Heating plants and ventilation rooms need an electric rotary actuator that swings dampers and control valves through a quarter turn. A controller in a cabinet sends short open and close pulses, and the lever must stay where each pulse leaves it, even when power fails. Fitters must be able to move it by hand without tools, and going past a limit must do no harm. The buyer makes plant controls and sells through a trade catalogue, so setting up must need only ordinary hand tools.

It bolts to an existing 5 mm bracket with four M8 screws: two 70 mm apart, 44 mm above the output axis, and two 88 mm apart, 37 mm below it. The bracket has a 65 mm opening round the axis. The existing rod takes a 10 mm pin at 41 mm radius, about 17 mm in front of the actuator's mounting face. Three cables of 6 to 8 mm come from the cabinet.

| Need | Target or limit |
|---|---|
| Running torque | 16 N m (39 kg on the rod) |
| Torque from rest | 27 N m |
| Quarter turn | 25 s |
| Holding without power | 16 N m, no creep |
| Supply | 220 V, 50 Hz, single phase, 43 W |
| Ends of travel | stops itself at both, each settable alone |
| Signals | a volt-free contact before each end; 4 to 20 mA position from 24 V DC |
| Hand drive | full stroke in 6 turns or fewer |
| Protection | IP54 |
| Overall size | 230 × 180 × 170 mm |
| Mass | 5 kg |
| Volume | 3,000 a year |
| Manufacturing cost | €180 |

**Design reasoning**

**1. What the rod asks of the train**

At 41 mm radius, 16 N m is 390 N on the rod, and 27 N m from rest is 660 N. A quarter turn in 25 s is 0.6 rpm. Start torque and holding pull against each other: an efficient train starts well but lets the load drive it back.

**2. A motor that needs no electronics**

I choose a reversing synchronous capacitor motor: 220 V, 43 W, 150 rpm, 0.3 N m. Mains frequency sets its speed, and each feed runs it one way. A DC motor would need a power supply and a drive board, which would add cost.

**3. Two spur stages, then a worm**

- The spurs are module 0.7, 18:59 and 17:68, together 13.1:1. A two-start worm and 37-tooth wheel add 18.5:1, so the total is 243:1.
- An all-spur train would need two more stages in place of the worm, with another shaft, bearings and gears. The worm turns the drive square, so the motor hangs on the side and the back of the output stays free.
- A single-start worm at the same speed gives about 29 N m from rest at a friction of 0.15, before brake and seal losses. At a friction of 0.05 it still slips back, so it needs a brake too. Brake and seal would take about 3 N m and leave 26, which is short of 27.
- From rest, the spurs at 94% bring 0.3 × 13.1 × 0.94 = 3.7 N m to the worm. Brake and seal take 0.5 to 0.8. At 57% worm efficiency, 30.5 to 33.7 N m reaches the crank.
- The stroke takes 24.3 s. A 17:60 first stage on the same centres would make it 26.1 s, over the 25.
- With a 0.25 N m motor, this train's worst start would be about 24 N m, 3 short of the target. At the same watts, torque grows at least with the square root of the rotor's length. A 44 mm rotor in place of a 30 mm one therefore gives 0.25 × √(44/30) = 0.30 N m. The motor is 65 mm long, 14 more than the weaker one, and may be dearer. Its maker has still to confirm torque, watts and detent.

**4. Holding the lever with a drag brake**

The worm's lead angle is 13.2°. At a friction of 0.05, 16 N m drives it back with 0.66 N m. Two phenolic pads, each on a 30 N spring, press on the side of the first spur wheel at 15.5 mm radius. The 4:1 stage to the worm multiplies their drag.

At a friction of 0.1, the pads give 2 × 30 × 0.1 × 15.5 mm × 4 = 0.37 N m at the worm. The same 60 N on the bush flange adds 0.12, and the motor's detent adds 0.02 × 13.1 = 0.26. With the seal, that is about 0.78 N m. An electromagnetic brake would waste no torque while running, but it costs more and needs wiring.

**5. Carrying the rod load**

- **Output shaft:** C45, in two 6003 bearings 49 mm apart. The rod pulls 25 mm in front of the first bearing. At the ends of travel it can stand 45° off square to the crank, so 27 N m means 930 N. The bearing then sees 930 × 74/49 = 1.4 kN, plus up to 0.5 kN from the wheel. Its static rating is about 3.2 kN.
- **Crank key:** 5 × 5 × 16. At 27 N m it carries 3,375 N on 11 × 2 mm, or 153 MPa, half the yield of normalised C45, about 305 MPa.
- **Crank:** investment-cast C45 with a pocket in each side of the arm. Beside the hub, 660 N × 25 mm gives about 30 MPa.
- **Worm:** hardened 16MnCr5 against phosphor bronze. The thrust is 27/0.037 = 730 N, taken one way by each 6000 bearing. Makers limit thrust on so small a bearing to a quarter of its static rating, about 0.49 kN, so both must change, for instance to angular-contact 7000s of the same size. The wheel is throated, so the teeth touch along a line. Contact stress is estimated at 365 MPa at the peak, still to be tested. Against a jammed rod the load is highest when the worm runs slick: at a friction of 0.05 it passes 80%, so the motor can bring (3.7 - 0.5) × 18.5 × 0.8 = 47 N m. That means 267 MPa on the crank key, 1,270 N of thrust and about 480 MPa on the teeth. The front output bearing can then see 3.3 kN, slightly over its static rating, so it needs a stronger one, such as a 6203 at about 4.7 kN, with seat, cap and O-ring to suit. All this is also to be tested.
- **Wheel teeth:** only 15 gaps are cut, because only that sector meets the worm.

**6. Passing the bracket**

The 63 mm bearing cap stands 5 mm proud, inside the 65 mm opening. The crank's eye passes 11 mm in front of the mounting face. A 5 mm bracket and a 5 mm low screw head leave 1 mm, so the instructions must call for low-head M8 screws without washers.

**7. Ending the travel and reporting it**

- Four roller microswitches ride on four cams behind the output. Two cut the feed for the direction that is running and leave the other direction live. Two signal 2° earlier.
- Washers keyed to the cam shaft separate the cams, so turning one does not drag its neighbour.
- A potentiometer directly on the output would use 90° of its 340° track. A 54:18 gear pair uses 270°. A small board turns the wiper voltage into 4 to 20 mA.
- A pin in the worm wheel meets a cast rib 5° past each limit. This keeps hand turning on the teeth and on the potentiometer track, of which the travel between the stops uses 300°. At 30 mm radius, the motor's 47 N m would put 1.6 kN on pin and rib, whose strength has still to be worked out.

**8. Turning it by hand**

A knob on the motor shaft would need 61 turns. On the worm's free end, a stroke takes 18.5/4 = 4.6.

**9. Castings for 3,000 a year**

Housing, gear plate, motor plate and both covers are die-cast A380. Milling them from solid would remove most of the metal and cost more. Die casting asks for draft, walls of about 2.5 to 4 mm, and 0.5 mm of stock on machined faces. The gear plate closes the gear room, carries the rear output bearing and holds the switch unit.

**10. Wiring and sealing**

Three M14 × 1 glands lead to a 16-way terminal block. The loom passes one grommet into the switch room, and the motor leads pass a cast duct. Inside the box, all leads stay behind the gear plate, and none crosses a moving joint. Lip seals, O-rings, flat gaskets and gland rings close the box. Serrated washers on bare spot faces earth the motor plate and covers.

**Making**

- **Die-cast, then machined:** the five A380 pieces.
- **Turned:** shafts, worm, cap, worm carrier, brake pads and gland nuts. The spur gears are also hobbed and case-hardened.
- **Turned, then ball-milled:** the worm wheel.
- **Moulded:** knob, cams, switch holders, sensor gears and gland rings.
- **Cut from sheet:** frame top, capacitor strap, cam washers, rating plate and gaskets.
- **Other:** the crank is investment-cast and reamed, the brake springs are coiled, and the converter board is etched and fitted with its components.
- **Bought:** motor, capacitor, switches, potentiometer, terminal block, connectors, bearings, bushes, seals and fasteners.

**Assembly and service**

1. Slide in the worm from the left, fit its carrier, and grease.
2. Bring in the wheel from the back and lower it into mesh. Its throat stops it sliding in sideways.
3. Push the output shaft through from the front. Fit circlip, rear bearing, gear plate, sealant bead and cap.
4. Fit worm gear, brake, pinion shaft, motor plate and motor.
5. Build up capacitor, cams, switches, frame top and board. Plug in the loom.
6. Fit crank and knob, set the cams, then close the covers.

The motor comes off with four screws once its plug and earth lug are freed under the switch cover. Its detent is part of the holding torque, so the rod must be disconnected first. Reaching the worm wheel means cutting the sealant round the gear plate.

**Check against the brief**

| Target | Verdict |
|---|---|
| 16 N m, 39 kg on rod | Met by calculation: needs about 0.19 of the motor's 0.3 N m |
| 27 N m from rest | Met by calculation, and to be tested: 30.5 to 33.7 N m |
| 25 s | Met: 24.3 s |
| Holds 16 N m | To be tested: 0.78 against 0.66 N m; slicker worm flanks or brake pads could let it creep, and would call for stiffer brake springs |
| 220 V, 43 W | Met by the motor's specified rating, which its maker has to confirm |
| Settable ends, signals | Met in layout, and a screwdriver opens the cover and turns each cam; loop accuracy to be tested |
| 6 hand turns | Met: 4.6 |
| IP54 | To be tested |
| 230 × 180 × 170 mm | Met: 220 × 160 × 152 |
| 5 kg | Met: about 4.5 kg estimated |
| Bracket, rod, cables | Met with low-head screws and no washers; the crank clears their heads by 1 mm. Its 10 mm eye sits at 41 mm radius, 17 mm out; the gland bores pass 8.5 mm and their rings close to under 6 mm |
| 3,000 a year | Suited to die casting and moulding |
| €180 | Not costed, which must be done before release; served by the plain motor, castings and drag brake |

Against full load the knob needs about 2.1 to 2.6 N m, which is hard work on a 40 mm grip. The knob must therefore grow: at 60 mm across, the same torque takes a third less force. The brake also takes torque whenever the motor runs. The worm's flanks are polished, not ground, and the wheel's milled flanks need running in.

design.py (build123d, millimetres) builds the pieces and their assembly, and ends with product, the parts list, where each made piece names the folder of its shop programs. Its other words: bodies: what moves as one, the first standing still; joins: how the copies of a body hold; joints: a tree, each at 0 in the pose drawn; stops: copies that meet at the end of a range; couples: gears, screws, belts and cables; followers: pushed along until they touch; springs: their two ends; cables: drawn only; order: each copy with the way it comes from, and how far; show: about six seconds of the product at work; stands: false if it is held, hung or bolted down; mounted: what a wall, door or bench holds; in_place: wound, tied or threaded where it sits; yearly: how many are made in a year; spec: the ratings, loads, sizes and flows of such a product; drives: what moves each axis; tools: tool points with their payload. Part 1 of 3:

FILE: design.py
"""Single-turn electric actuator: 16 N m, a quarter turn in 25 s, 220 V 50 Hz.

Motor, two spur stages and a two-start worm turn the crank, and a drag brake holds it; cams behind the output work four switches and a sensor.
The mounting face is y = 0 and the output axis stands at x = 0.
"""
from functools import cache
from math import acos, atan2, cos, degrees, dist, hypot, pi, radians, sin, sqrt, tan

from build123d import *


FRONT, BACK, LEFT, RIGHT, UP, DOWN = (0, -1, 0), (0, 1, 0), (-1, 0, 0), (1, 0, 0), (0, 0, 1), (0, 0, -1)
PITCH = {2.5: 0.45, 3: 0.5, 4: 0.7, 5: 0.8, 6: 1, 8: 1.25}
CLEAR = {3: 3.4, 4: 4.5, 5: 5.5, 6: 6.6}
STOCK = 0.5  # on cast faces that are machined
LEAD_IN = 0.5
PLAY = 0.02  # off a shaft in a slip fit
END_PLAY, SHIM_T = 0.1, 0.3  # each pair of ball bearings is shimmed to this play at most, with shims of 0.1 to 0.6
SEAL_PRESS = 0.2  # on the rubber rim of a lip seal
GRIP = 0.01  # on a shaft in a ball bearing, m5
THIN_GASKET, THICK_GASKET, SQUEEZED = 0.5, 1, 0.8  # sheet, and the share of it that is left in the joint
SEAM = THIN_GASKET * SQUEEZED
SPOT_DEPTH, SPOT_D = 0.3, {3: 6.5, 4: 8.5}  # spot faces, left bare for the earth bonds
TOOTHED = {3: (3.2, 6, 0.4), 4: (4.3, 8, 0.5)}  # serrated washers DIN 6798 A: bore, outside, thickness

# Housing
AXIS_Z = 94
BOX_LEFT, BOX_RIGHT, BOX_BOTTOM, BOX_TOP, BOX_DEPTH, BOX_R = -52, 57, 3, 150, 82, 6
BOX_X = (BOX_LEFT + BOX_RIGHT) / 2
FOOT_W, FOOT_LEAN = 17, 1.5
WALL, FRONT_WALL, CORE_DRAFT, POCKET_DRAFT, BOSS_DRAFT, CAST_R = 3.5, 4, 1.1, 2.5, 2, 1.5
PAD_X, PAD_TOP, PAD_DEPTH, PAD_BACK_X, PAD_TOP_R, PAD_FOOT_R = 74.5, 134, 105, 62, 4, 8
SLOPE_X, SLOPE_Z = 63.5, 138.5
MOUNT_HOLES, MOUNT_THREAD, MOUNT_MOUTH = [(-35, 138), (35, 138), (-44, 57), (44, 57)], 12, 0.4  # the crank's eye passes 11 off the face: bracket and M8 head (DIN 7984) stay under 10.5
MOUNT_BOSS_D, MOUNT_BOSS_Y = 16, 20
COVER_SCREW_IN = 5
COVER_SCREWS = [(x, z) for x in (BOX_LEFT + COVER_SCREW_IN, BOX_RIGHT - COVER_SCREW_IN) for z in (BOX_BOTTOM + COVER_SCREW_IN, BOX_TOP - COVER_SCREW_IN)]
BOSS_D, CORNER_BOSS_D, SCREW_THREAD = 9, 8, 10  # for M4
SHELF_X, SHELF_Y = PAD_BACK_X + WALL, BOX_DEPTH - STOCK - 4  # the pockets of the pad step up here
CHAMBER_WALL, DOWEL_D, DOWEL_L, DOWEL_IN = 5, 4, 10, 6

# Rating plate
LABEL_L, LABEL_W, LABEL_T, LABEL_Y, RIVET_SPAN = 92, 24, 0.5, 38.5, 84
RIVETS = [(BOX_X + s * RIVET_SPAN / 2, LABEL_Y) for s in (-1, 1)]
RIVET_D, RIVET_L, RIVET_HOLE_L = 2.5, 3, 2.7

# Bearing cap and output bearings
CAP_D, CAP_T, CAP_SCREW_R, CAP_SINK_D, CAP_SINK = 63, 5, 24, 9, 3.1
CAP_SCREWS = [(CAP_SCREW_R * cos(radians(a)), AXIS_Z + CAP_SCREW_R * sin(radians(a))) for a in (0, 90, 180, 270)]
CAP_SPIGOT, MAIN_RELIEF_D, MAIN_BOSS_D, MAIN_BOSS_Y = 3, 30, 43, 15
CAP_RING, CAP_GROOVE = (37, 1), (1.5, 0.75)  # O-ring: bore and cord; its groove in the joint face: width and depth
MAIN_BEARING, MAIN_SEAL = (17, 35, 10), (17, 28, 5)  # 6003-2RS and its lip seal: bore, outside, width

# Crank
CRANK_ANGLE, CRANK_R, STROKE = 151, 41, (135, 225)
HUB_D, HUB_L, HUB_Y, EYE_D, EYE_L, EYE_BORE = 32, 17, -6.5, 20, 12.5, 10
ARM_ROOT_W, ARM_TIP_W, ARM_T, ARM_FLANGE, ARM_WEB = 22, 17.5, 11.5, 2.5, 3.5
SHAFT_END_D, SHAFT_END_Y, CENTRE_HOLE_D, CRANK_SCREW_Y = 16, -24, 4.5, -17.5
CRANK_THREAD, CRANK_WASHER_T = 7.5, 1.9  # the screw goes into the shaft and draws the hub against it
CRANK_KEY, WHEEL_KEY, GEAR_KEY = (5, 16, 3, 2.3), (6, 20, 3.5, 2.8), (2, 8, 1.2, 1)  # DIN 6885: width, length, depth in shaft and in hub

# Worm stage
WORM_MODULE, WORM_D, WORM_STARTS, WHEEL_TEETH, PRESSURE_ANGLE = 2, 17, 2, 37, 20  # axial module
WORM_BACKLASH, WHEEL_BACKLASH = 0.05, 0.15  # off the thread and off the teeth, whose milled flanks keep cusps until they are run in
WORM_PITCH, WORM_FLANK, DEDENDUM = pi * WORM_MODULE, tan(radians(PRESSURE_ANGLE)), 1.2 * WORM_MODULE
WORM_LEAD, WHEEL_PITCH_R = WORM_STARTS * WORM_PITCH, WORM_MODULE * WHEEL_TEETH / 2
WORM_CENTRES = WHEEL_PITCH_R + WORM_D / 2
WORM_Y, WORM_Z = 34, AXIS_Z - WORM_CENTRES
WORM_TIP_D, WORM_ROOT_D, WORM_L, WORM_BODY_D, WORM_END_D = WORM_D + 2 * WORM_MODULE, WORM_D - 2 * DEDENDUM, 32, 12, 8
WORM_ROOT_W = WORM_PITCH / 2 + WORM_BACKLASH - 2 * DEDENDUM * WORM_FLANK
WHEEL_D, WHEEL_W, WHEEL_HUB_D, WHEEL_HUB_L, WHEEL_BORE, COLLAR_D = 79.5, 10, 34, 22, 20, 23
THROAT_R, WHEEL_ROOT_R = WORM_D / 2 - WORM_MODULE, WORM_D / 2 + DEDENDUM  # both about the worm's axis
WHEEL_GAPS, TOOTH_ANGLE, SECTOR = 15, 360 / WHEEL_TEETH, 270 - sum(STROKE) / 2  # the toothed sector's middle, from the keyway, faces the worm at half stroke
WHEEL_HOLES, WHEEL_HOLE_D, WHEEL_HOLE_R = 7, 12, 24.5  # the stop pin takes the first place
STOP_PIN, STOP_R, OVERRUN = (8, 20), 30, 5  # degrees past each limit, where the pin meets a rib
STOP_Y, STOP_RIB = WORM_Y + WHEEL_W / 2 - STOP_PIN[1], (20, 7, 27)  # the pin's tip; a rib's length, width and top
TRAY_L, TRAY_T, TRAY_Y, TRAY_Z = 46, 4, 46, WORM_Z - 19  # the shelf that keeps the grease at the worm
WORM_BEARING, WORM_SEAL, WORM_RELIEF_D = (10, 26, 8), (10, 19, 4), 21.5  # 6000-2RS and its lip seal
SHOULDER_EDGE = 0.1  # the shoulders that bear on its inner ring are only deburred
WORM_LEFT_X, WORM_RIGHT_X, WORM_PAD_T, WORM_BOSS_D, WORM_BOSS_X = -41, 51, 6, 34, 60.5  # inner faces of the bearings
CARRIER_X, CARRIER_D, CARRIER_T, CARRIER_SPIGOT_D, CARRIER_SCREW_R = BOX_LEFT - STOCK, 52, 3.5, 32, 20
CARRIER_SINK_D, CARRIER_THREAD, CARRIER_BORE_L = 6.8, 5.5, 18.5
CARRIER_RING, CARRIER_GROOVE = (29.5, 1.5), (29.6, -3.2, 2)  # O-ring: bore and cord; its groove in the spigot: diameter, start and width
CARRIER_SCREWS = [(WORM_Y - CARRIER_SCREW_R * cos(radians(a)), WORM_Z + CARRIER_SCREW_R * sin(radians(a))) for a in (0, 120, 240)]
BIG_CLIP, SMALL_CLIP = (19, 1.2, 25), (7.6, 0.8, 11)  # DIN 471 for 20 and 8: groove, thickness, outside
KNOB_D, KNOB_L, KNOB_WALL, KNOB_HUB_D, KNOB_FLUTES, KNOB_X, KNOB_FLAT = 40, 12, 2.5, 13, 8, -57.5, 3  # hand drive

# Motor and its plate
MOTOR_Y, MOTOR_Z, MOTOR_D, MOTOR_L, MOTOR_FLANGE, MOTOR_FLANGE_T, MOTOR_HOLES = 54, 58, 68, 65, 70, 5, 56
MOTOR_SCREWS = [(MOTOR_Y + a * MOTOR_HOLES / 2, MOTOR_Z + b * MOTOR_HOLES / 2) for a in (-1, 1) for b in (-1, 1)]
MOTOR_SPIGOT_D, MOTOR_SPIGOT_L, MOTOR_SHAFT_D, MOTOR_LEADS, MOTOR_LEAD_HOLE, DUCT_D = 24, 2.5, 6, (63.5, 78), 15, 21  # the duct passes the motor's plug
PLATE_TOP, PLATE_T = 99, 7.5
PLATE_X = PAD_X + SEAM
MOTOR_X = PLATE_X + PLATE_T + SEAM
EARTH_STUD = (PAD_FOOT_R, PLATE_TOP - PAD_FOOT_R)
STUD_L, STUD_SINK = 34, 6  # its thread begins this deep in the pad, and is set with thread locker
PLATE_BOLTS = [(PAD_FOOT_R, BOX_BOTTOM + PAD_FOOT_R), (PAD_DEPTH - PAD_FOOT_R, BOX_BOTTOM + PAD_FOOT_R), (PAD_DEPTH - PAD_FOOT_R, PLATE_TOP - PAD_FOOT_R)]
PLATE_DOWELS, PLATE_WALL, BOLT_THREAD = [(30, BOX_BOTTOM + CHAMBER_WALL), (PAD_DEPTH - CHAMBER_WALL, 70)], 4, 11

# Spur stages
SPUR_MODULE, SPUR_BACKLASH, MOTOR_TEETH, FIRST_TEETH, PINION_TEETH, SECOND_TEETH = 0.7, 0.07, 18, 59, 17, 68
FIRST_CENTRES, SECOND_CENTRES = (SPUR_MODULE * sum(pair) / 2 for pair in ((MOTOR_TEETH, FIRST_TEETH), (PINION_TEETH, SECOND_TEETH)))
MOTOR_TO_WORM = dist((MOTOR_Y, MOTOR_Z), (WORM_Y, WORM_Z))
IDLER_ANGLE = atan2(MOTOR_Z - WORM_Z, MOTOR_Y - WORM_Y) - acos((SECOND_CENTRES**2 + MOTOR_TO_WORM**2 - FIRST_CENTRES**2) / (2 * SECOND_CENTRES * MOTOR_TO_WORM))
IDLER = (WORM_Y + SECOND_CENTRES * cos(IDLER_ANGLE), WORM_Z + SECOND_CENTRES * sin(IDLER_ANGLE))
BUSH, BUSH_X, BUSH_SEAT = (6, 10, 6, 14, 2), 59, 4.5  # bore, outside, length, flange and its thickness; place and depth of its seat in the housing
SECOND_X, SECOND_W, SECOND_HUB_D, SECOND_L = 61.5, 5.5, 14, 10
FIRST_W, FIRST_BORE, PRESS = 5, 8, 0.03
IDLER_X = BUSH_X + BUSH[4] + 0.5  # the float; the brake's springs hold the shaft against the plate's bush
FIRST_X = PLATE_X - BUSH[4] - FIRST_W
PINION_W, PINION_HUB_D, PINION_L, PIN_D, PIN_AT = 5.5, 10, 11.5, 2, 8.5

# Drag brake: two sprung pads on the side of the first wheel
BRAKE_R, BRAKE_BORE, BRAKE_BOSS_D, BRAKE_BOSS_X = 15.5, 8, 14, 67
BRAKES = [(IDLER[0] + s * BRAKE_R * sin(IDLER_ANGLE), IDLER[1] - s * BRAKE_R * cos(IDLER_ANGLE)) for s in (-1, 1)]
BRAKE_PAD_D, BRAKE_PAD_T, BRAKE_STEM = BRAKE_BORE - 0.15, 4, (5.4, 3)
SPRING_WIRE, SPRING_D, SPRING_COILS, SPRING_FREE, SPRING_L = 0.9, 7.5, 3, 11.4, 7.5  # 30 N as fitted
SPRING_X = FIRST_X - BRAKE_PAD_T - SPRING_L

# Gear plate
DECK_Y, DECK_T, DECK_EDGE, DECK_GAP, DECK_PAD = 52, 3.5, 4.4, 4.8, 3
DECK_SCREW_IN = 9.5
DECK_SCREWS = [*((BOX_X + s * 22, BOX_BOTTOM + DECK_SCREW_IN) for s in (-1, 1)), (BOX_LEFT + DECK_SCREW_IN, 121), (18.5, BOX_TOP - DECK_SCREW_IN)]  # the wheel is lowered into mesh between the upper two
DECK_DOWELS = [(BOX_X + 5, BOX_BOTTOM + 9), (BOX_RIGHT - 9, 84)]  # at the floor and the right wall, where their bosses clear the wheel's rim
SHAFT_BACK_Y, SHAFT_BORE_L = 64, 12
EARTH_SCREW = (43, 104)
CONDENSER, CONDENSER_AT, STRAP_T, STRAP_W, STRAP_FOOT, STRAP_R = (38, 24, 18), (-5, 29), 1, 12, 14, 1
STRAP_SPAN = CONDENSER[0] + 2 * STRAP_R
STRAP_SCREWS = [(CONDENSER_AT[0] + s * (STRAP_SPAN / 2 + STRAP_T + 8), CONDENSER_AT[1]) for s in (-1, 1)]
MOTOR_SOCKET, SOCKET_AT, SOCKET_EAR = (16, 12.4, 7), (40, 52), (8, 11, 2)  # length, width, height; its mouth; its ear: behind the mouth, aside, thickness
SOCKET_SCREW = (SOCKET_AT[0] - SOCKET_EAR[1], SOCKET_AT[1] - SOCKET_EAR[0])

# Switch unit
FRAME_Y, FRAME_T, POST_AF, POST_L, POST_THREAD = 68, 3, 7, 45, 8
POSTS = [(-38, AXIS_Z), (26, AXIS_Z)]
TOP_SIZE, TOP_Y = (-43, 44, AXIS_Z - 20, AXIS_Z + 20), FRAME_Y + POST_L
CAM_BUSH, CAM_SHAFT_D, CAM_COLLAR_D, CAM_Y, CAM_KEYWAY = (6, 8, 4, 12, 1), 8, 14, 67, (2, 0.95)
CAM_R, CAM_RISE, CAM_T, CAM_LOBE, CAM_RAMP, CAM_NOTCHES, CAM_NOTCH = 13, 1.7, 6, 40, 15, 12, (3, 0.9)
CAM_WASHER_D, CAM_WASHER_T, CAM_SPRING = 16, 0.8, (8.2, 16, 0.55)  # the disc springs as fitted, 150 N
CAM_PITCH = CAM_T + CAM_WASHER_T
WEB_T = 2  # of the cams and the sensor wheel
CAM_TRIP, SIGNAL_LEAD = 6, 2  # degrees: a switch is set to trip at 1.2 of lift, this far before the lobe's top; a signal comes this much before its limit
SWITCH, SWITCH_HOLES, SWITCH_TAGS = (27.8, 15.9, 10.3), [(-11.1, -5.15), (11.1, 5.15)], {"COM": -5, "NO": 0, "NC": 5}  # V3 pattern
LEVER_PIVOT, ROLLER, ROLLER_D, TAG_X, SWITCH_PLUG_L = (-11, 10), (10, 14.25), 5, 20, 16  # the roller's crown rests 21.9 from the far hole, and trips at 20.7 +/- 0.6
SWITCH_OUT = CAM_R + ROLLER_D / 2 + ROLLER[1]
SWITCHES = [(1 - 2 * (k % 2), CAM_Y + (k + 1) * CAM_PITCH - CAM_T / 2) for k in range(4)]  # above (signal) or below (limit) the shaft; middle plane
HOLDER_H, HOLDER_WALL, HOLDER_SLOTS, HOLDER_TRAVEL, HOLDER_DRAFT = 2 * CAM_PITCH, 2, [(-10, -13.5), (10, -13.5)], 1, 0.6  # a holder slides this far each way
HOLDER_UNDER, HOLDER_STUD_L, HOLDER_STUD_IN = SWITCH[2] / 2 + HOLDER_WALL, 40, 6.5
HOLDER_STUDS = [((u - ROLLER[0], AXIS_Z + above * (SWITCH_OUT - v)), y - (HOLDER_UNDER if above > 0 else HOLDER_H - HOLDER_UNDER)) for above, y in SWITCHES[:2] for u, v in HOLDER_SLOTS]  # place and seat
SENSOR_MODULE, SENSOR_TEETH, SENSOR_PINION_TEETH, SENSOR_W, SENSOR_BACKLASH = 0.6, 54, 18, 5, 0.08
SENSOR_Y, POT_X = CAM_Y + 4 * CAM_PITCH + CAM_WASHER_T, -SENSOR_MODULE * (SENSOR_TEETH + SENSOR_PINION_TEETH) / 2
POT_D, POT_L, POT_NECK_D, POT_SHAFT_D, POT_FLAT = 20, 12, 10, 6, 2
POT_TEETH_W, POT_HUB_D, POT_PINION_L, POT_SCREW_AT, SET_SCREW, SET_SCREW_L = 6, 14.2, 12, 9, 2.5, 5
BOARD, BOARD_X, BOARD_HOLE_IN, SPACER_D, SPACER_L = (50, 36, 1.6), 17.5, 4, 4.2, 8
BOARD_Y = TOP_Y + SPACER_L
BOARD_HOLES = [(a * (BOARD[0] / 2 - BOARD_HOLE_IN), b * (BOARD[1] / 2 - BOARD_HOLE_IN)) for a in (-1, 1) for b in (-1, 1)]
BOARD_SOCKET, PIN_PITCH, SOCKET_WALL, PLUG_PROUD = (11.5, 9.9, 6.1), 2.5, 0.8, 3  # JST XH, side entry
BOARD_MOUTHS = [((-BOARD[0] / 2, 0), 180), ((10, -BOARD[1] / 2), -90)]  # of the loop's and the sensor's socket: place, and the way it faces

# Switch cover
COVER_Y = BOX_DEPTH + SEAM
COVER_L, COVER_FLANGE_T, COVER_EAR_T, COVER_INSET, COVER_CORNER, COVER_BLEND, COVER_EDGE_R, COVER_DRAFT = 54, 5, 12, 3, 16.5, 12, 4.5, 1.4
COVER_WALL = 2.5

# Terminal box
HOOD_X = PAD_X + THICK_GASKET * SQUEEZED
HOOD_Y, HOOD_Z, HOOD_L, HOOD_W, HOOD_R, HOOD_DRAFT = 47.5, 120, 94, 28, 4, 1.25
HOOD_FLANGE_H, HOOD_STEP, HOOD_BODY = 15.5, (79.5, 14.5, 25.5), (70, 35.5)  # step: length, width, height; body: length, height
HOOD_SCREWS = [(HOOD_Y + a * (HOOD_L / 2 - 4.5), HOOD_Z + b * (HOOD_W / 2 - 4.5)) for a in (-1, 1) for b in (-1, 1)]
HOOD_WALL, HOOD_THREAD = 2.5, 7
GLAND_PITCH, GLAND_BOSS_D, GLAND_BOSS_H, GLAND_BLEND = 21, 20, 48.5, 2
GLANDS = [(HOOD_Y + k * GLAND_PITCH, HOOD_Z) for k in (-1, 0, 1)]
GLAND_THREAD, GLAND_FINE, GLAND_AF, GLAND_HEAD, GLAND_PROUD = 14, 1, 16, 4.5, 3.3
GLAND_SHANK, GLAND_BORE, GLAND_TAPPED, GLAND_RING, GLAND_WASHER_T = 11, 8.5, 10, (7, 12.7, 6), 1
GLAND_SEAT = GLAND_BOSS_H + GLAND_PROUD - GLAND_SHANK - GLAND_WASHER_T - 5  # the ring is squeezed to 5
BLOCK, BLOCK_Y, BLOCK_SPAN, WAYS, WAY_PITCH, WAY_ROWS, TAG_L = (44, 18, 13), 53, 55, 8, 5.2, 9, 3  # terminal block
BLOCK_SCREWS = [(BLOCK_Y + s * BLOCK_SPAN / 2, HOOD_Z) for s in (-1, 1)]
EARTH_TERMINAL = (15.5, HOOD_Z)  # for the supply's earth core alone, on the bare face of the pad
HARNESS_HOLE, HARNESS_HOLE_D, WIRE_D = (67, HOOD_Z), 14, 1.5


# Planes, places and outlines

def across(y):
    """The plane at y; a sketch on it is in x and z."""
    return Plane.XZ.offset(-y)


def side(x):
    """The plane at x; a sketch on it is in y and z."""
    return Plane.YZ.offset(x)


def at(point, way, turn=0):
    """A place whose z axis points the given way, turned about it."""
    return Location(Plane(point, x_dir=(1, 0, 0) if way == UP else (-way[1], way[0], 0), z_dir=way)) * Rot(0, 0, turn)


def on_y(y, points, way=BACK):
    return [at((x, y, z), way) for x, z in points]


def on_x(x, points, way=RIGHT):
    return [at((x, y, z), way) for y, z in points]


def polar(r, angle):
    return r * cos(radians(angle)), r * sin(radians(angle))


def panel(u0, u1, v0, v1, r=0):
    with BuildSketch() as sketch:
        with Locations(((u0 + u1) / 2, (v0 + v1) / 2)):
            RectangleRounded(u1 - u0, v1 - v0, r) if r else Rectangle(u1 - u0, v1 - v0)
    return sketch.sketch


def disc(centre, d):
    with BuildSketch() as sketch:
        with Locations(centre):
            Circle(d / 2)
    return sketch.sketch


def lug(centre, d, towards):
    """A boss that runs into a wall."""
    with BuildSketch() as sketch:
        SlotCenterPoint(((centre[0] + towards[0]) / 2, (centre[1] + towards[1]) / 2), centre, d)
    return sketch.sketch


def notched(outline, bosses, blend):
    """An outline less its bosses, with all corners blended."""
    with BuildSketch() as sketch:
        add(outline)
        add(bosses, mode=Mode.SUBTRACT)
        fillet(sketch.vertices(), blend)
    return sketch.sketch


def drafted(plane, outline, way, depth, angle, edge=0):
    """The outline, drawn the given way from the plane and narrowing by the draft angle; edge rounds its far end."""
    pull = Axis(plane.origin, way)
    with BuildPart() as body:
        extrude(plane * outline, amount=depth, dir=way)
        draft(body.faces().sort_by(pull)[1:-1], Plane(plane.origin, z_dir=way), angle)
        if edge:
            fillet(body.faces().sort_by(pull)[-1].edges(), edge)
    return body.part


def boss(plane, outline, way, height, angle, edge=0, foot=1):
    """A drafted boss, blended into the face that it stands on."""
    box, pull = outline.bounding_box(), Axis(plane.origin, way)
    with BuildPart() as body:
        floor = extrude(plane * panel(box.min.X - 5, box.max.X + 5, box.min.Y - 5, box.max.Y + 5), amount=-1, dir=way)
        add(drafted(plane, outline, way, height, angle, edge))
        fillet(body.faces().filter_by(pull).sort_by(pull)[1].inner_wires().edges(), foot)
        add(floor, mode=Mode.SUBTRACT)
    return body.part


def stepped(start, steps, edge=LEAD_IN):
    """The (radius, z) outline of lengths (diameter, end) in a row, with each outer corner chamfered."""
    points, radii = [], [0, *(d / 2 for d, _ in steps), 0]
    for (d, end), before, after in zip(steps, radii, radii[2:]):
        r = d / 2
        first, last = (min(edge, (r - other) / 2) if r - other > 0.2 else 0 for other in (before, after))
        points += [(r - first, start), (r, start + first)] if first else [(r, start)]
        points += [(r, end - last), (r - last, end)] if last else [(r, end)]
        start = end
    return points


def bored(d, start, end, edge=LEAD_IN):
    """The outline of a bore with a chamfer at each mouth."""
    return [(d / 2 + edge, start), (d / 2, start + edge), (d / 2, end - edge), (d / 2 + edge, end)]


def turned(outside, inside=None):
    """A body of revolution about z between two outlines, both given with z rising."""
    inside = inside or [(0, outside[0][1]), (0, outside[-1][1])]
    with BuildPart() as body:
        with BuildSketch(Plane.XZ):
            with BuildLine():
                Polyline(*outside, *inside[::-1], close=True)
            make_face()
        revolve(axis=Axis.Z)
    return body.part


def ring(bore, d, length, start=0):
    return turned([(d / 2, start), (d / 2, start + length)], [(bore / 2, start), (bore / 2, start + length)])


def drilled_depth(size, thread):
    return thread + 3 * PITCH[size]


def point_length(d, angle=140):
    return d / 2 / tan(radians(angle / 2))


@cache
def tapped(size, thread):
    """A blind tapped hole below z = 0."""
    core, depth = round(size - PITCH[size], 1), drilled_depth(size, thread)
    return turned([(0, -depth - point_length(core)), (core / 2, -depth), (core / 2, -thread), (size / 2, -thread), (size / 2, 0)], [(0, 0)])


@cache
def drilled(d, depth):
    """A blind drilled hole below z = 0."""
    return turned([(0, -depth - point_length(d)), (d / 2, -depth), (d / 2, 0)], [(0, 0)])


@cache
def seat(d, depth, edge=LEAD_IN):
    """A flat-bottomed bore below z = 0, with its lead-in."""
    return turned([(d / 2, -depth), (d / 2, -edge), (d / 2 + edge, 0)])


@cache
def gear_outline(module, teeth, backlash):
    """Involute teeth, the first on +x."""
    angle, pitch = radians(PRESSURE_ANGLE), module * teeth / 2
    base, tip, root = pitch * cos(angle), pitch + module, pitch - 1.25 * module
    low = max(base, root)

    def half(r):
        roll = acos(min(base / r, 1))
        return degrees((pi * module / 2 - backlash) / (2 * pitch) + tan(angle) - angle - tan(roll) + roll)

    with BuildLine() as tooth:
        for s in (-1, 1):
            ThreePointArc(*(polar(r, s * half(r)) for r in (low, (low + tip) / 2, tip)))
            if low > root:
                Line(polar(root, s * half(low)), polar(low, s * half(low)))
        ThreePointArc(polar(tip, -half(tip)), (tip, 0), polar(tip, half(tip)))
        ThreePointArc(polar(root, half(low)), polar(root, 180 / teeth), polar(root, 360 / teeth - half(low)))
    return Face(Wire([edge.rotate(Axis.Z, 360 * k / teeth) for k in range(teeth) for edge in tooth.edges()]))


def meshed(turn, teeth, centre, mate_teeth, mate_centre):
    """How far a gear is turned so that it meshes with one that is turned by turn."""
    line = degrees(atan2(mate_centre[1] - centre[1], mate_centre[0] - centre[0]))
    return line + 180 + 180 / mate_teeth - (turn - line) * teeth / mate_teeth


def hub_keyway(key, bore):
    return panel(0, bore / 2 + key[3], -key[0] / 2, key[0] / 2)


def shaft_keyway(key, d, z):
    """A closed keyway on the +x side of a shaft along z."""
    with BuildPart() as way:
        with BuildSketch(side(d / 2 - key[2])):
            with Locations((0, z)):
                SlotOverall(key[1], key[0], rotation=90)
        extrude(amount=key[0])
    return way.part


def d_hole(d, flat, flats=1):
    with BuildSketch() as sketch:
        Circle(d / 2)
        with PolarLocations(0, flats):
            add(panel(flat, d, -d, d), mode=Mode.SUBTRACT)
    return sketch.sketch


# Housing

def box_outline(inset=0):
    return panel(BOX_LEFT + inset, BOX_RIGHT - inset, BOX_BOTTOM + inset, BOX_TOP - inset, BOX_R - inset)


def room_outline(inset=WALL, corner=CORNER_BOSS_D):
    return notched(panel(BOX_LEFT + inset, BOX_RIGHT - inset, BOX_BOTTOM + inset, BOX_TOP - inset), [disc(p, corner) for p in COVER_SCREWS], 3.5)


def plate_outline(inset=0):
    return panel(inset, PAD_DEPTH - inset, BOX_BOTTOM + inset, PLATE_TOP - inset, PAD_FOOT_R - inset)


def chamber_outline():
    inside = panel(CHAMBER_WALL, PAD_DEPTH - CHAMBER_WALL, BOX_BOTTOM + CHAMBER_WALL, PLATE_TOP - CHAMBER_WALL)
    return notched(inside, [*(disc(p, 13) for p in PLATE_BOLTS), disc(EARTH_STUD, BOSS_D), *(disc(p, 2 * DOWEL_D) for p in PLATE_DOWELS)], 3)


def nearest_wall(x, z):
    """The point inside the nearest wall of the box."""
    walls = [(BOX_LEFT, z), (BOX_RIGHT, z), (x, BOX_BOTTOM), (x, BOX_TOP)]
    return min(walls, key=lambda p: dist(p, (x, z)))


def stop_rib(angle, way):
    """The rib that the wheel's pin meets at this angle, with its end hollowed to the pin"""
    length, width, _ = STOP_RIB
    hollow = STOP_PIN[0] - 2 * (STOP_Y - FRONT_WALL) * tan(radians(CORE_DRAFT))
    return Pos(0, AXIS_Z) * Rot(0, 0, angle) * Pos(STOP_R, 0) * Rot(0, 0, 90 * way) * notched(panel(0, length, -width / 2, width / 2), [disc((0, 0), hollow)], 0.8)


def tray_outline():
    return lug((-TRAY_L / 2, TRAY_Z), TRAY_T, (TRAY_L / 2, TRAY_Z))


@cache
def housing_room():
    # What the main core forms: the gear room and the switch room behind it
    bosses = [(disc((0, AXIS_Z), MAIN_BOSS_D), MAIN_BOSS_Y, BOSS_DRAFT)]
    bosses += [(lug(p, BOSS_D, (p[0] * 0.6, AXIS_Z + (p[1] - AXIS_Z) * 0.6)), MAIN_BOSS_Y, BOSS_DRAFT) for p in CAP_SCREWS]
    bosses += [(lug(p, MOUNT_BOSS_D, nearest_wall(*p)), MOUNT_BOSS_Y, BOSS_DRAFT) for p in MOUNT_HOLES]
    bosses += [(lug(p, BOSS_D + 0.7, nearest_wall(*p)), DECK_Y + STOCK, CORE_DRAFT) for p in DECK_SCREWS + DECK_DOWELS]
    bosses += [(panel(BOX_LEFT - 5, BOX_LEFT + WORM_PAD_T + 2.6, WORM_Z - 25, WORM_Z + 25, 2), DECK_Y - STOCK, CORE_DRAFT)]
    bosses += [(panel(BOX_RIGHT - WORM_PAD_T - 1.5, BOX_RIGHT + 5, WORM_Z - 20, WORM_Z + 20, 2), DECK_Y - STOCK, CORE_DRAFT)]
    bosses += [(stop_rib(end + SECTOR + 180 + way * OVERRUN, way), STOP_RIB[2], CORE_DRAFT) for end, way in zip(STROKE, (-1, 1))]
    bosses += [(tray_outline(), TRAY_Y, CORE_DRAFT)]
    bosses = [boss(across(FRONT_WALL), outline, BACK, top - FRONT_WALL, angle) for outline, top, angle in bosses]
    with BuildPart() as room:
        add(drafted(across(BOX_DEPTH + STOCK), room_outline(), FRONT, BOX_DEPTH + STOCK - FRONT_WALL, CORE_DRAFT, CAST_R))
        add(bosses, mode=Mode.SUBTRACT)
        add(drafted(across(MOUNT_BOSS_Y), disc((0, AXIS_Z), MAIN_BEARING[1] + 0.2 - STOCK), FRONT, MOUNT_BOSS_Y + STOCK, POCKET_DRAFT))
    return room.part


@cache
def pad_pockets():
    # What the side core forms: the spur gear chamber, the terminal pocket, and a slot and a well that lighten the pad
    face, depth = side(PAD_X + STOCK), PAD_X + STOCK - BOX_RIGHT
    half_l, half_w = HOOD_L / 2 - 8, HOOD_W / 2 - 3
    ears = [lug(p, d, (HOOD_Y + s * HOOD_L / 2, HOOD_Z)) for p, d, s in zip(BLOCK_SCREWS, (BOSS_D - 1, 7), (-1, 1))]
    terminals = notched(panel(HOOD_Y - half_l, HOOD_Y + half_l, HOOD_Z - half_w, HOOD_Z + half_w), ears, 2.4)
    slot = panel(CHAMBER_WALL, PAD_DEPTH - CHAMBER_WALL, PLATE_TOP + 0.5, HOOD_Z - HOOD_W / 2 - 0.5, 2.4)
    well = panel(2.5, 7.5, HOOD_Z - 6.5, HOOD_Z + 6.5, 2.4)
    shelf = drafted(side(BOX_RIGHT), panel(SHELF_Y - STOCK, PAD_DEPTH + 10, -10, BOX_TOP), RIGHT, SHELF_X - BOX_RIGHT, POCKET_DRAFT, CAST_R)
    with BuildPart() as pockets:
        add([drafted(face, outline, LEFT, depth, POCKET_DRAFT, 1) for outline in (chamber_outline(), terminals, slot, well)])
        add(drafted(side(BOX_RIGHT), panel(7.5, 15.5, MOUNT_HOLES[3][1] - 8, MOUNT_HOLES[3][1] + 8, 3), LEFT, 2, 10, 1))  # behind a mounting boss
        add(shelf, mode=Mode.SUBTRACT)
        add(drafted(side(BOX_RIGHT), disc((WORM_Y, WORM_Z), WORM_BOSS_D), RIGHT, WORM_BOSS_X - BOX_RIGHT, 5), mode=Mode.SUBTRACT)
        add(drafted(side(BOX_RIGHT), lug(IDLER, BUSH[3] + 2, (WORM_Y, WORM_Z)), RIGHT, BUSH_X + STOCK - BOX_RIGHT, 5), mode=Mode.SUBTRACT)
        add([drafted(side(BOX_RIGHT), disc(p, BRAKE_BOSS_D), RIGHT, BRAKE_BOSS_X - BOX_RIGHT, POCKET_DRAFT) for p in BRAKES], mode=Mode.SUBTRACT)
        add(drafted(side(BOX_RIGHT), disc(MOTOR_LEADS, DUCT_D), RIGHT, depth, POCKET_DRAFT), mode=Mode.SUBTRACT)
    return pockets.part


def side_pins():
    """Core pins of the side core, for the worm's seat, the wires, the brake and the bolts."""
    through = [((WORM_Y, WORM_Z), WORM_RELIEF_D + 0.3, WORM_BOSS_X, 12), (HARNESS_HOLE, HARNESS_HOLE_D + 0.4, BOX_RIGHT, 6)]
    blind = [(p, 4.5, PAD_X + STOCK, length) for p, length in zip(PLATE_BOLTS, (14.5, 10, 10))]
    blind += [(p, BRAKE_BORE - 2 * STOCK, BRAKE_BOSS_X, BRAKE_BOSS_X - SPRING_X - STOCK) for p in BRAKES]
    blind += [(EARTH_STUD, 5, PAD_X + STOCK, STUD_SINK + STOCK), (EARTH_STUD, 3, PAD_X - STUD_SINK, 9)]
    duct = drafted(side(PAD_X + STOCK), disc(MOTOR_LEADS, MOTOR_LEAD_HOLE), LEFT, PAD_X - BOX_RIGHT + 6, 1.5)
    return [duct, *(drafted(side(x), disc(p, d), LEFT, length, 3) for p, d, x, length in through + blind)]


def front_pins():
    return [drafted(across(-STOCK), disc(p, 6.4), BACK, MOUNT_THREAD + 4, BOSS_DRAFT) for p in MOUNT_HOLES]


def carrier_pin():
    return drafted(side(CARRIER_X - STOCK), disc((WORM_Y, WORM_Z), CARRIER_SPIGOT_D - 2 * STOCK), RIGHT, WORM_PAD_T + 4, 3)


def back_pocket():
    # Lightens the rear end of the terminal pad
    return drafted(across(PAD_DEPTH), panel(SHELF_X, PAD_X - WALL, HOOD_Z - 7, HOOD_Z + 7, 2), FRONT, 15, 3, 1)


def rail_grooves():
    # The rails are cored from below, under the corner bosses
    middles = (BOX_LEFT + BOX_R, BOX_RIGHT - BOX_R)
    return [drafted(Plane.XY, panel(x - w, x + w, WALL + 2.5 - w, end, w - 0.5), UP, depth, 4, 1) for x in middles for w, end, depth in ((3.5, BOX_DEPTH - WALL, 4), (2.8, BOX_DEPTH - 17, 6.5))]


def pad_back():
    """The corners, in x and y, of what lies behind the box and beside the pad."""
    return [(BOX_RIGHT, BOX_DEPTH - STOCK), (PAD_BACK_X, BOX_DEPTH - STOCK), (PAD_BACK_X + STOCK, PAD_DEPTH)]


@cache
def cast_housing():
    with BuildPart() as casting:
        with BuildSketch(side(BOX_RIGHT)) as pad:
            add(panel(-STOCK, PAD_DEPTH, BOX_BOTTOM, PAD_TOP))
            fillet(pad.vertices().group_by(Axis.Y)[0], PAD_FOOT_R)
            fillet(pad.vertices().group_by(Axis.Y)[-1], PAD_TOP_R)
        extrude(amount=PAD_X + STOCK - BOX_RIGHT)
        with BuildSketch(across(-STOCK)):  # slope from the box down to the pad
            Polygon((BOX_RIGHT, PAD_TOP - PAD_TOP_R), (SLOPE_X + 1, PAD_TOP - PAD_TOP_R), (SLOPE_X, PAD_TOP), (BOX_RIGHT, SLOPE_Z), align=None)
        extrude(amount=-BOX_DEPTH)
        with BuildSketch() as behind:
            Polygon(*pad_back(), (BOX_RIGHT, PAD_DEPTH), align=None)
            fillet(behind.vertices().sort_by_distance(pad_back()[1])[0], CAST_R)
        extrude(amount=BOX_TOP, mode=Mode.SUBTRACT)
        with BuildSketch(across(-STOCK)):  # box on its two rails
            add(box_outline())
            for x in (BOX_LEFT, BOX_RIGHT - FOOT_W):
                Polygon((x, BOX_BOTTOM), (x + FOOT_LEAN, 0), (x + FOOT_W - FOOT_LEAN, 0), (x + FOOT_W, BOX_BOTTOM), (x + FOOT_W, BOX_BOTTOM + BOX_R), (x, BOX_BOTTOM + BOX_R), align=None)
        extrude(amount=-BOX_DEPTH - 2 * STOCK)
        add(drafted(side(BOX_LEFT), disc((WORM_Y, WORM_Z), CARRIER_D + 2), LEFT, 2 * STOCK, 10))  # seat of the worm's carrier
        add([housing_room(), pad_pockets(), back_pocket(), carrier_pin(), *side_pins(), *front_pins(), *rail_grooves()], mode=Mode.SUBTRACT)
    return casting.part


def make_housing():
    with BuildPart() as housing:
        add(cast_housing())
        # mounting face
        extrude(across(0) * panel(BOX_LEFT - 1, PAD_X + 1, -1, BOX_TOP + 1), amount=1, mode=Mode.SUBTRACT)
        with Locations(on_y(0, MOUNT_HOLES, FRONT)):
            add([tapped(8, MOUNT_THREAD), seat(8, 1, MOUNT_MOUTH)], mode=Mode.SUBTRACT)
        with Locations(on_y(0, CAP_SCREWS, FRONT)):
            add(tapped(4, SCREW_THREAD), mode=Mode.SUBTRACT)
        # back: cover rim, seats of the gear plate, bearing bore
        extrude(across(BOX_DEPTH) * panel(BOX_LEFT - 1, BOX_RIGHT + 1, -1, BOX_TOP + 1), amount=-1, mode=Mode.SUBTRACT)
        with Locations(on_y(BOX_DEPTH, COVER_SCREWS)):
            add(tapped(4, SCREW_THREAD), mode=Mode.SUBTRACT)
        extrude(across(DECK_Y) * panel(BOX_LEFT + DECK_EDGE, BOX_RIGHT - DECK_EDGE, BOX_BOTTOM + 15, BOX_TOP - 15), amount=-1, mode=Mode.SUBTRACT)
        extrude(across(DECK_Y) * panel(BOX_LEFT + 15, BOX_RIGHT - 15, BOX_BOTTOM + DECK_EDGE, BOX_TOP - DECK_EDGE), amount=-1, mode=Mode.SUBTRACT)
        with Locations(on_y(DECK_Y, DECK_SCREWS)):
            add(tapped(4, SCREW_THREAD), mode=Mode.SUBTRACT)
        with Locations(on_y(DECK_Y, DECK_DOWELS)):
            add(drilled(DOWEL_D, DOWEL_IN + 1), mode=Mode.SUBTRACT)
        with Locations(at((0, 0, AXIS_Z), FRONT)):
            add(turned(bored(MAIN_BEARING[1], -MAIN_BOSS_Y, 0)), mode=Mode.SUBTRACT)
        # pad: joint face, bush seat, brake pockets, bolts, dowels, terminal screws
        extrude(side(PAD_X) * panel(-1, PAD_DEPTH + 1, 0, BOX_TOP), amount=1, mode=Mode.SUBTRACT)
        extrude(side(BUSH_X) * disc(IDLER, BUSH[3] + 2), amount=2, mode=Mode.SUBTRACT)
        with Locations(on_x(BUSH_X, [IDLER])):
            add(seat(BUSH[1], BUSH_SEAT), mode=Mode.SUBTRACT)
        with Locations(on_x(BRAKE_BOSS_X, BRAKES)):
            add(seat(BRAKE_BORE, BRAKE_BOSS_X - SPRING_X), mode=Mode.SUBTRACT)
        with Locations(on_x(PAD_X, PLATE_BOLTS[:1])):
            add(tapped(6, BOLT_THREAD), mode=Mode.SUBTRACT)
        with Locations(on_x(PAD_X, PLATE_BOLTS[1:])):
            Hole(3, PAD_X - PAD_BACK_X + 1)
        with Locations(on_x(PAD_X - STUD_SINK, [EARTH_STUD]) + on_x(PAD_X, [EARTH_TERMINAL])):
            add(tapped(4, SCREW_THREAD), mode=Mode.SUBTRACT)
        with Locations(on_x(PAD_X, PLATE_DOWELS)):
            add(drilled(DOWEL_D, DOWEL_IN + 1), mode=Mode.SUBTRACT)
        with Locations(on_x(PAD_X, HOOD_SCREWS + BLOCK_SCREWS)):
            add(tapped(3, HOOD_THREAD), mode=Mode.SUBTRACT)
        # left side: carrier seat and the worm's two bores, in line
        extrude(side(CARRIER_X) * disc((WORM_Y, WORM_Z), CARRIER_D + 4), amount=-1, mode=Mode.SUBTRACT)
        with Locations(on_x(CARRIER_X, [(WORM_Y, WORM_Z)], LEFT)):
            add(seat(CARRIER_SPIGOT_D, CARRIER_BORE_L), mode=Mode.SUBTRACT)
        extrude(side(CARRIER_X) * disc((WORM_Y, WORM_Z), CARRIER_SPIGOT_D - 2 * STOCK), amount=WORM_RIGHT_X - CARRIER_X, mode=Mode.SUBTRACT)
        with Locations(on_x(WORM_RIGHT_X, [(WORM_Y, WORM_Z)], LEFT)):
            add(seat(*WORM_BEARING[1:]), mode=Mode.SUBTRACT)
        with Locations(on_x(CARRIER_X, CARRIER_SCREWS, LEFT)):
            add(tapped(3, CARRIER_THREAD), mode=Mode.SUBTRACT)
        # top: rivets of the rating plate
        with Locations([(x, y, BOX_TOP) for x, y in RIVETS]):
            add(drilled(RIVET_D, RIVET_HOLE_L), mode=Mode.SUBTRACT)
    return housing.part


# Gear plate

DECK_TAPPED, DECK_PADS = [*HOLDER_STUDS, *((p, FRAME_Y) for p in POSTS)], [*STRAP_SCREWS, SOCKET_SCREW, EARTH_SCREW]


def deck_bosses():
    """Place, diameter and height of what stands on the back of the gear plate."""
    return [(p, BOSS_D + 1, y - DECK_Y) for p, y in DECK_TAPPED] + [(p, BOSS_D + 2, DECK_T + DECK_PAD) for p in DECK_PADS]


def deck_slab():
    return drafted(across(-STOCK), room_outline(DECK_GAP, BOSS_D + 3), BACK, DECK_T + STOCK, 3)


def deck_core():
    return drafted(across(-STOCK), disc((0, AXIS_Z), MAIN_BEARING[1] - 2 * STOCK), BACK, MAIN_BEARING[2], 3)


@cache
def cast_gear_plate():
    back, hub = across(DECK_T), MAIN_BEARING[2] + 3
    with BuildPart() as casting:
        add(deck_slab())
        add(boss(back, disc((0, AXIS_Z), MAIN_BOSS_D + 1), BACK, hub - DECK_T, 3, 1))
        add([boss(back, disc(p, d), BACK, height - DECK_T, 3) for p, d, height in deck_bosses()])
        add([boss(back, lug(p, 3.5, (p[0] * 0.45, AXIS_Z + (p[1] - AXIS_Z) * 0.45)), BACK, 6, 4, 1, 0.8) for p, _ in DECK_TAPPED[:-1]])  # ribs
        for s in (-1, 1):  # stops for the capacitor
            z = CONDENSER_AT[1] + s * (CONDENSER[1] / 2 + 1.6)
            add(drafted(back, lug((CONDENSER_AT[0] - 7, z), 3, (CONDENSER_AT[0] + 7, z)), BACK, DECK_PAD, 4, 0.8))
        add([deck_core(), drafted(across(hub), disc((0, AXIS_Z), MAIN_RELIEF_D + 0.3), FRONT, 4, 3)], mode=Mode.SUBTRACT)
    return casting.part


def make_gear_plate():
    with BuildPart() as plate:
        add(cast_gear_plate())
        extrude(across(0) * box_outline(), amount=1, mode=Mode.SUBTRACT)
        with Locations(at((0, 0, AXIS_Z), FRONT)):
            add(seat(*MAIN_BEARING[1:]), mode=Mode.SUBTRACT)
        with Locations(on_y(0, DECK_SCREWS, FRONT)):
            Hole(CLEAR[4] / 2, DECK_T)
        with Locations(on_y(0, DECK_DOWELS, FRONT)):
            Hole((DOWEL_D + PLAY) / 2, DECK_T)
        with Locations(on_y(0, DECK_PADS, FRONT)):
            Hole(2, DECK_T + DECK_PAD)
        with Locations([at((x, y - DECK_Y, z), BACK) for (x, z), y in DECK_TAPPED]):
            add(tapped(4, POST_THREAD), mode=Mode.SUBTRACT)
    return plate.part


# Motor plate

def motor_plate_core():
    # The recess in the inner face, between the bosses
    floor, rise = PLATE_T - PLATE_WALL, PLATE_T - PLATE_WALL + STOCK
    bosses = [disc((MOTOR_Y, MOTOR_Z), MOTOR_SPIGOT_D + 7), lug(IDLER, BUSH[3] + 2, (MOTOR_Y, MOTOR_Z)), disc(MOTOR_LEADS, DUCT_D - 1), *(disc(p, BOSS_D) for p in MOTOR_SCREWS)]
    with BuildPart() as core:
        add(drafted(side(-STOCK), chamber_outline(), RIGHT, rise, 5, 1))
        add([boss(side(floor), outline, LEFT, rise, 5) for outline in bosses], mode=Mode.SUBTRACT)
        add(drafted(side(-STOCK), disc((MOTOR_Y, MOTOR_Z), MOTOR_SPIGOT_D - 2 * STOCK), RIGHT, PLATE_T + 2 * STOCK, 3.5))
        add(drafted(side(-STOCK), disc(MOTOR_LEADS, MOTOR_LEAD_HOLE), RIGHT, PLATE_T + 2 * STOCK, 3.5))
        add(drafted(side(-STOCK), disc(IDLER, BUSH[1] - 2 * STOCK), RIGHT, BUSH[2] - 1, 5))
    return core.part


@cache
def cast_motor_plate():
    with BuildPart() as casting:
        add(drafted(side(-STOCK), plate_outline(), RIGHT, PLATE_T + STOCK, 2, 1))
        add(drafted(side(PLATE_T), Pos(MOTOR_Y, MOTOR_Z) * motor_outline(-1), RIGHT, STOCK, 10))  # stock on the motor's seat
        add(motor_plate_core(), mode=Mode.SUBTRACT)
    return casting.part


def make_motor_plate():
    with BuildPart() as plate:
        add(cast_motor_plate())
        extrude(side(0) * plate_outline(-1), amount=-1, mode=Mode.SUBTRACT)
        extrude(side(PLATE_T) * plate_outline(-1), amount=1, mode=Mode.SUBTRACT)
        with Locations(on_x(0, [(MOTOR_Y, MOTOR_Z)], LEFT)):
            add(turned(bored(MOTOR_SPIGOT_D, -PLATE_T, 0)), mode=Mode.SUBTRACT)
        with Locations(on_x(0, [IDLER], LEFT)):
            add(seat(BUSH[1], BUSH[2] - 0.5), mode=Mode.SUBTRACT)
        for points, d in ((PLATE_BOLTS, CLEAR[6]), ([EARTH_STUD], CLEAR[4]), (MOTOR_SCREWS, 4), (PLATE_DOWELS, DOWEL_D + PLAY)):
            with Locations(on_x(0, points, LEFT)):
                Hole(d / 2, PLATE_T)
        with Locations(on_x(PLATE_T, [EARTH_STUD])):
            Hole(SPOT_D[4] / 2, SPOT_DEPTH)
    return plate.part


# Switch cover

def cover_outline(inset=0):
    with BuildSketch() as sketch:
        add(panel(BOX_LEFT + COVER_INSET + inset, BOX_RIGHT - inset, BOX_BOTTOM + inset, BOX_TOP - inset))
        chamfer(sketch.vertices(), COVER_CORNER - inset * (2 - sqrt(2)))
        fillet(sketch.vertices(), COVER_BLEND - inset)
    return sketch.sketch


def cover_core():
    return drafted(across(-STOCK), cover_outline(COVER_WALL), BACK, COVER_L + STOCK - COVER_WALL, COVER_DRAFT, COVER_EDGE_R - COVER_WALL)


def cover_pins():
    return [drafted(across(COVER_EAR_T), disc(p, CLEAR[4] - 0.4), FRONT, COVER_EAR_T + STOCK, 2.5) for p in COVER_SCREWS]


@cache
def cast_switch_cover():
    face = across(-STOCK)
    with BuildPart() as casting:
        add(drafted(face, box_outline(), BACK, COVER_FLANGE_T + STOCK, COVER_DRAFT))
        with Locations(on_y(COVER_FLANGE_T, COVER_SCREWS)):  # ears that rise to the screws
            Cone(2 * BOX_R + 1, BOX_R - 0.5, COVER_EAR_T - COVER_FLANGE_T, align=(Align.CENTER, Align.CENTER, Align.MIN))
        add(drafted(face, box_outline(), BACK, COVER_EAR_T + 1, COVER_DRAFT), mode=Mode.INTERSECT)
        add(drafted(face, cover_outline(), BACK, COVER_L + STOCK, COVER_DRAFT, COVER_EDGE_R))
        add([cover_core(), *cover_pins()], mode=Mode.SUBTRACT)
    return casting.part


def make_switch_cover():
    with BuildPart() as cover:
        add(cast_switch_cover())
        extrude(across(0) * box_outline(-1), amount=1, mode=Mode.SUBTRACT)
        with Locations(on_y(0, COVER_SCREWS, FRONT)):
            Hole(CLEAR[4] / 2, COVER_EAR_T)
        with Locations(on_y(COVER_EAR_T, COVER_SCREWS)):
            Hole(SPOT_D[4] / 2, SPOT_DEPTH)
    return cover.part


# Terminal cover

def hood_outline(length, width, r):
    return panel(HOOD_Y - length / 2, HOOD_Y + length / 2, HOOD_Z - width / 2, HOOD_Z + width / 2, r)


def hood_core():
    face, inner = side(-STOCK), HOOD_W - 2 * HOOD_WALL
    rooms = [(HOOD_BODY[0] - 2 * HOOD_WALL, inner, HOOD_BODY[1], 2), (HOOD_STEP[0] - 2 * HOOD_WALL, HOOD_STEP[1] - 2 * HOOD_WALL, HOOD_STEP[2], 2)]
    rooms += [(HOOD_L - 18, inner, HOOD_FLANGE_H, 2), (HOOD_L - 2 * WALL, HOOD_STEP[1] - 2 * HOOD_WALL - 1, HOOD_FLANGE_H, 3)]
    with BuildPart() as core:
        add([drafted(face, hood_outline(length, width, 2.5), RIGHT, height + STOCK - HOOD_WALL, angle, 1) for length, width, height, angle in rooms])
    return core.part


def hood_pins():
    depth = GLAND_BOSS_H - GLAND_SEAT - STOCK
    pins = [drafted(side(GLAND_BOSS_H), disc(p, GLAND_THREAD - GLAND_FINE - 2 * 0.4), LEFT, depth, 3) for p in GLANDS]
    return pins + [drafted(side(GLAND_SEAT + STOCK), disc(p, GLAND_BORE), LEFT, 4, 5) for p in GLANDS]

def gland_bosses():
    """Three bosses in a row, blended into each other."""
    reach = GLAND_BOSS_D / 2 + GLAND_BLEND
    valley = sqrt(reach**2 - (GLAND_PITCH / 2) ** 2)
    with BuildSketch() as sketch:
        with Locations((HOOD_Y, HOOD_Z)):
            Rectangle(2 * GLAND_PITCH, valley * GLAND_BOSS_D / reach)
            with GridLocations(GLAND_PITCH, 2 * valley, 2, 2):
                Circle(GLAND_BLEND, mode=Mode.SUBTRACT)
        add([disc(p, GLAND_BOSS_D) for p in GLANDS])
    return sketch.sketch


@cache
def cast_terminal_cover():
    face = side(-STOCK)
    with BuildPart() as casting:
        add(drafted(face, hood_outline(HOOD_L, HOOD_W, HOOD_R), RIGHT, HOOD_FLANGE_H + STOCK, HOOD_DRAFT, 0.8))
        add(drafted(face, hood_outline(HOOD_BODY[0], HOOD_W, HOOD_R + 1), RIGHT, HOOD_BODY[1] + STOCK, HOOD_DRAFT, 3))
        add(boss(side(HOOD_FLANGE_H), hood_outline(*HOOD_STEP[:2], 3), RIGHT, HOOD_STEP[2] - HOOD_FLANGE_H, HOOD_DRAFT, 1.5))
        add(drafted(side(HOOD_BODY[1]), gland_bosses(), RIGHT, GLAND_BOSS_H - HOOD_BODY[1], 1.5, 0.8))
        add([hood_core(), *hood_pins()], mode=Mode.SUBTRACT)
    return casting.part


def make_terminal_cover():
    with BuildPart() as cover:
        add(cast_terminal_cover())
        extrude(side(0) * hood_outline(HOOD_L + 2, HOOD_W + 2, 0), amount=-1, mode=Mode.SUBTRACT)
        with Locations(on_x(0, HOOD_SCREWS, LEFT)):
            Hole(CLEAR[3] / 2, HOOD_FLANGE_H)
        with Locations(on_x(HOOD_FLANGE_H, HOOD_SCREWS)):
            Hole(SPOT_D[3] / 2, SPOT_DEPTH)
        with Locations(on_x(GLAND_BOSS_H, GLANDS)):  # M14 x 1, with a plain seat for the ring
            Hole(GLAND_THREAD / 2, GLAND_TAPPED)
            Hole((GLAND_THREAD - GLAND_FINE) / 2, GLAND_BOSS_H - GLAND_SEAT)
    return cover.part


GLAND_RELIEF, NUT_CORNER = (GLAND_THREAD - 1.6, 1.5), GLAND_AF / sqrt(3)  # diameter and width of the thread's run-out
NUT_CROWN = [(NUT_CORNER + 0.3, 0), (NUT_CORNER + 0.3, GLAND_HEAD - 0.9), (GLAND_AF / 2 - 0.1, GLAND_HEAD)]
NUT_SHANK = [(GLAND_THREAD / 2 - 0.8, -GLAND_SHANK), (GLAND_THREAD / 2, 0.8 - GLAND_SHANK), (GLAND_THREAD / 2, -GLAND_RELIEF[1]), (GLAND_RELIEF[0] / 2, -GLAND_RELIEF[1]), (GLAND_RELIEF[0] / 2, 0)]


def make_gland_nut():
    with BuildPart() as nut:
        with BuildSketch():
            RegularPolygon(NUT_CORNER, 6)
        extrude(amount=GLAND_HEAD)
        add(turned(NUT_CROWN), mode=Mode.INTERSECT)
        add(turned(NUT_SHANK))
        Hole(GLAND_BORE / 2)
    return nut.part


def make_gland_ring():
    # A sealing ring whose skin is pierced when a cable is laid
    bore, d, length = GLAND_RING
    with BuildPart() as seal:
        Cylinder(d / 2, length, align=(Align.CENTER, Align.CENTER, Align.MIN))
        with Locations((0, 0, length)):
            Hole(bore / 2, length - 1.5)
    return seal.part


# Gaskets and rating plate

def gasket(outside, inside, holes, thickness):
    with BuildPart() as sheet:
        with BuildSketch():
            add(outside)
            add([inside, *(disc(p, d) for p, d in holes)], mode=Mode.SUBTRACT)
        extrude(amount=thickness)
    return sheet.part


def make_cover_gasket():
    return gasket(box_outline(0.3), room_outline(WALL + 0.3, BOSS_D + 2), [(p, CLEAR[4]) for p in COVER_SCREWS], THIN_GASKET)


def make_plate_gasket():
    with BuildSketch() as tongue:  # round the duct of the motor's leads
        add([disc(MOTOR_LEADS, DUCT_D), panel(MOTOR_LEADS[0] - 4, MOTOR_LEADS[0] + 4, MOTOR_LEADS[1], PLATE_TOP)])
    inside = notched(panel(CHAMBER_WALL, PAD_DEPTH - CHAMBER_WALL, BOX_BOTTOM + CHAMBER_WALL, PLATE_TOP - CHAMBER_WALL), [*(disc(p, 14) for p in PLATE_BOLTS), *(disc(p, 10) for p in [EARTH_STUD, *PLATE_DOWELS]), tongue.sketch], 3)
    return gasket(plate_outline(0.3), inside, [(MOTOR_LEADS, MOTOR_LEAD_HOLE), *((p, CLEAR[6]) for p in PLATE_BOLTS), *((p, CLEAR[4]) for p in [EARTH_STUD, *PLATE_DOWELS])], THIN_GASKET)


def motor_outline(inset=0):
    half = MOTOR_FLANGE / 2 - inset
    return panel(-half, half, -half, half, 7 - inset)


MOTOR_FIXINGS = [(y - MOTOR_Y, z - MOTOR_Z) for y, z in MOTOR_SCREWS]


def make_motor_gasket():
    return gasket(motor_outline(0.3), disc((0, 0), 59), [(p, CLEAR[4]) for p in MOTOR_FIXINGS], THIN_GASKET)


def make_terminal_gasket():
    return gasket(hood_outline(HOOD_L, HOOD_W, HOOD_R), hood_outline(HOOD_L - 19, HOOD_W - 8, 2), [(p, CLEAR[3]) for p in HOOD_SCREWS], THICK_GASKET)


def make_rating_plate():
    with BuildPart() as plate:
        with BuildSketch():
            RectangleRounded(LABEL_L, LABEL_W, 0.5)
            with GridLocations(RIVET_SPAN, 0, 2, 1):
                Circle(RIVET_D / 2 + 0.15, mode=Mode.SUBTRACT)
        extrude(amount=LABEL_T)
    return plate.part


# Output: along z, which points to the front; z = 0 is the mounting face

WHEEL_BACK_Y = WORM_Y + WHEEL_HUB_L / 2
CRANK_KEY_Y = HUB_Y - HUB_L / 2
OUTPUT_STEPS = [(MAIN_BEARING[0] + GRIP, -DECK_Y), (WHEEL_BORE - PLAY, WHEEL_HUB_L - WHEEL_BACK_Y), (COLLAR_D, -CAP_SPIGOT - MAIN_BEARING[2]), (MAIN_BEARING[0] + GRIP, -HUB_Y), (SHAFT_END_D - PLAY, -SHAFT_END_Y)]


def clip_groove(clip, start):
    return ring(clip[0], clip[2], clip[1] + 0.1, start)


def make_output_shaft():
    with BuildPart() as shaft:
        add(turned(stepped(-SHAFT_BACK_Y, OUTPUT_STEPS)))
        add(clip_groove(BIG_CLIP, -WHEEL_BACK_Y - BIG_CLIP[1] - 0.1), mode=Mode.SUBTRACT)
        add([shaft_keyway(CRANK_KEY, SHAFT_END_D, -CRANK_KEY_Y), shaft_keyway(WHEEL_KEY, WHEEL_BORE, -WORM_Y)], mode=Mode.SUBTRACT)
        with Locations((0, 0, -SHAFT_END_Y)):  # centre hole
            Cone(0, CENTRE_HOLE_D / 2, CENTRE_HOLE_D / 2 / tan(radians(30)), align=(Align.CENTER, Align.CENTER, Align.MAX), mode=Mode.SUBTRACT)
        with Locations(at((-SHAFT_END_D / 2, 0, -CRANK_SCREW_Y), LEFT)):  # for the crank's screw
            add(tapped(5, CRANK_THREAD), mode=Mode.SUBTRACT)
        with Locations(Location((0, 0, -SHAFT_BACK_Y), (180, 0, 0))):  # the cam shaft is pressed in here
            add([drilled(CAM_SHAFT_D, SHAFT_BORE_L), seat(CAM_SHAFT_D, 1)], mode=Mode.SUBTRACT)
    return shaft.part


def wheel_root(z):
    return WORM_CENTRES - sqrt(WHEEL_ROOT_R**2 - z**2)


def wheel_flank(z, r, way):
    """The angle up to which the worm, rolling with the wheel, clears a gap at radius r in the plane z; way picks the flank."""
    low, high, angles = WORM_CENTRES - r, sqrt((WHEEL_ROOT_R + 1) ** 2 - z**2), []
    for k in range(101):
        h = low + (high - low) * (k / 100) ** 2
        edge = WORM_LEAD * atan2(z, h) / (2 * pi) + way * (WORM_PITCH / 4 + WHEEL_BACKLASH / 2 - (hypot(h, z) - WORM_D / 2) * WORM_FLANK)
        run = sqrt(max(r**2 - (WORM_CENTRES - h) ** 2, 0))
        angles += [way * (atan2(s * run, WORM_CENTRES - h) + (edge - s * run) / WHEEL_PITCH_R) for s in (-1, 1)]
    return way * degrees(max(angles))
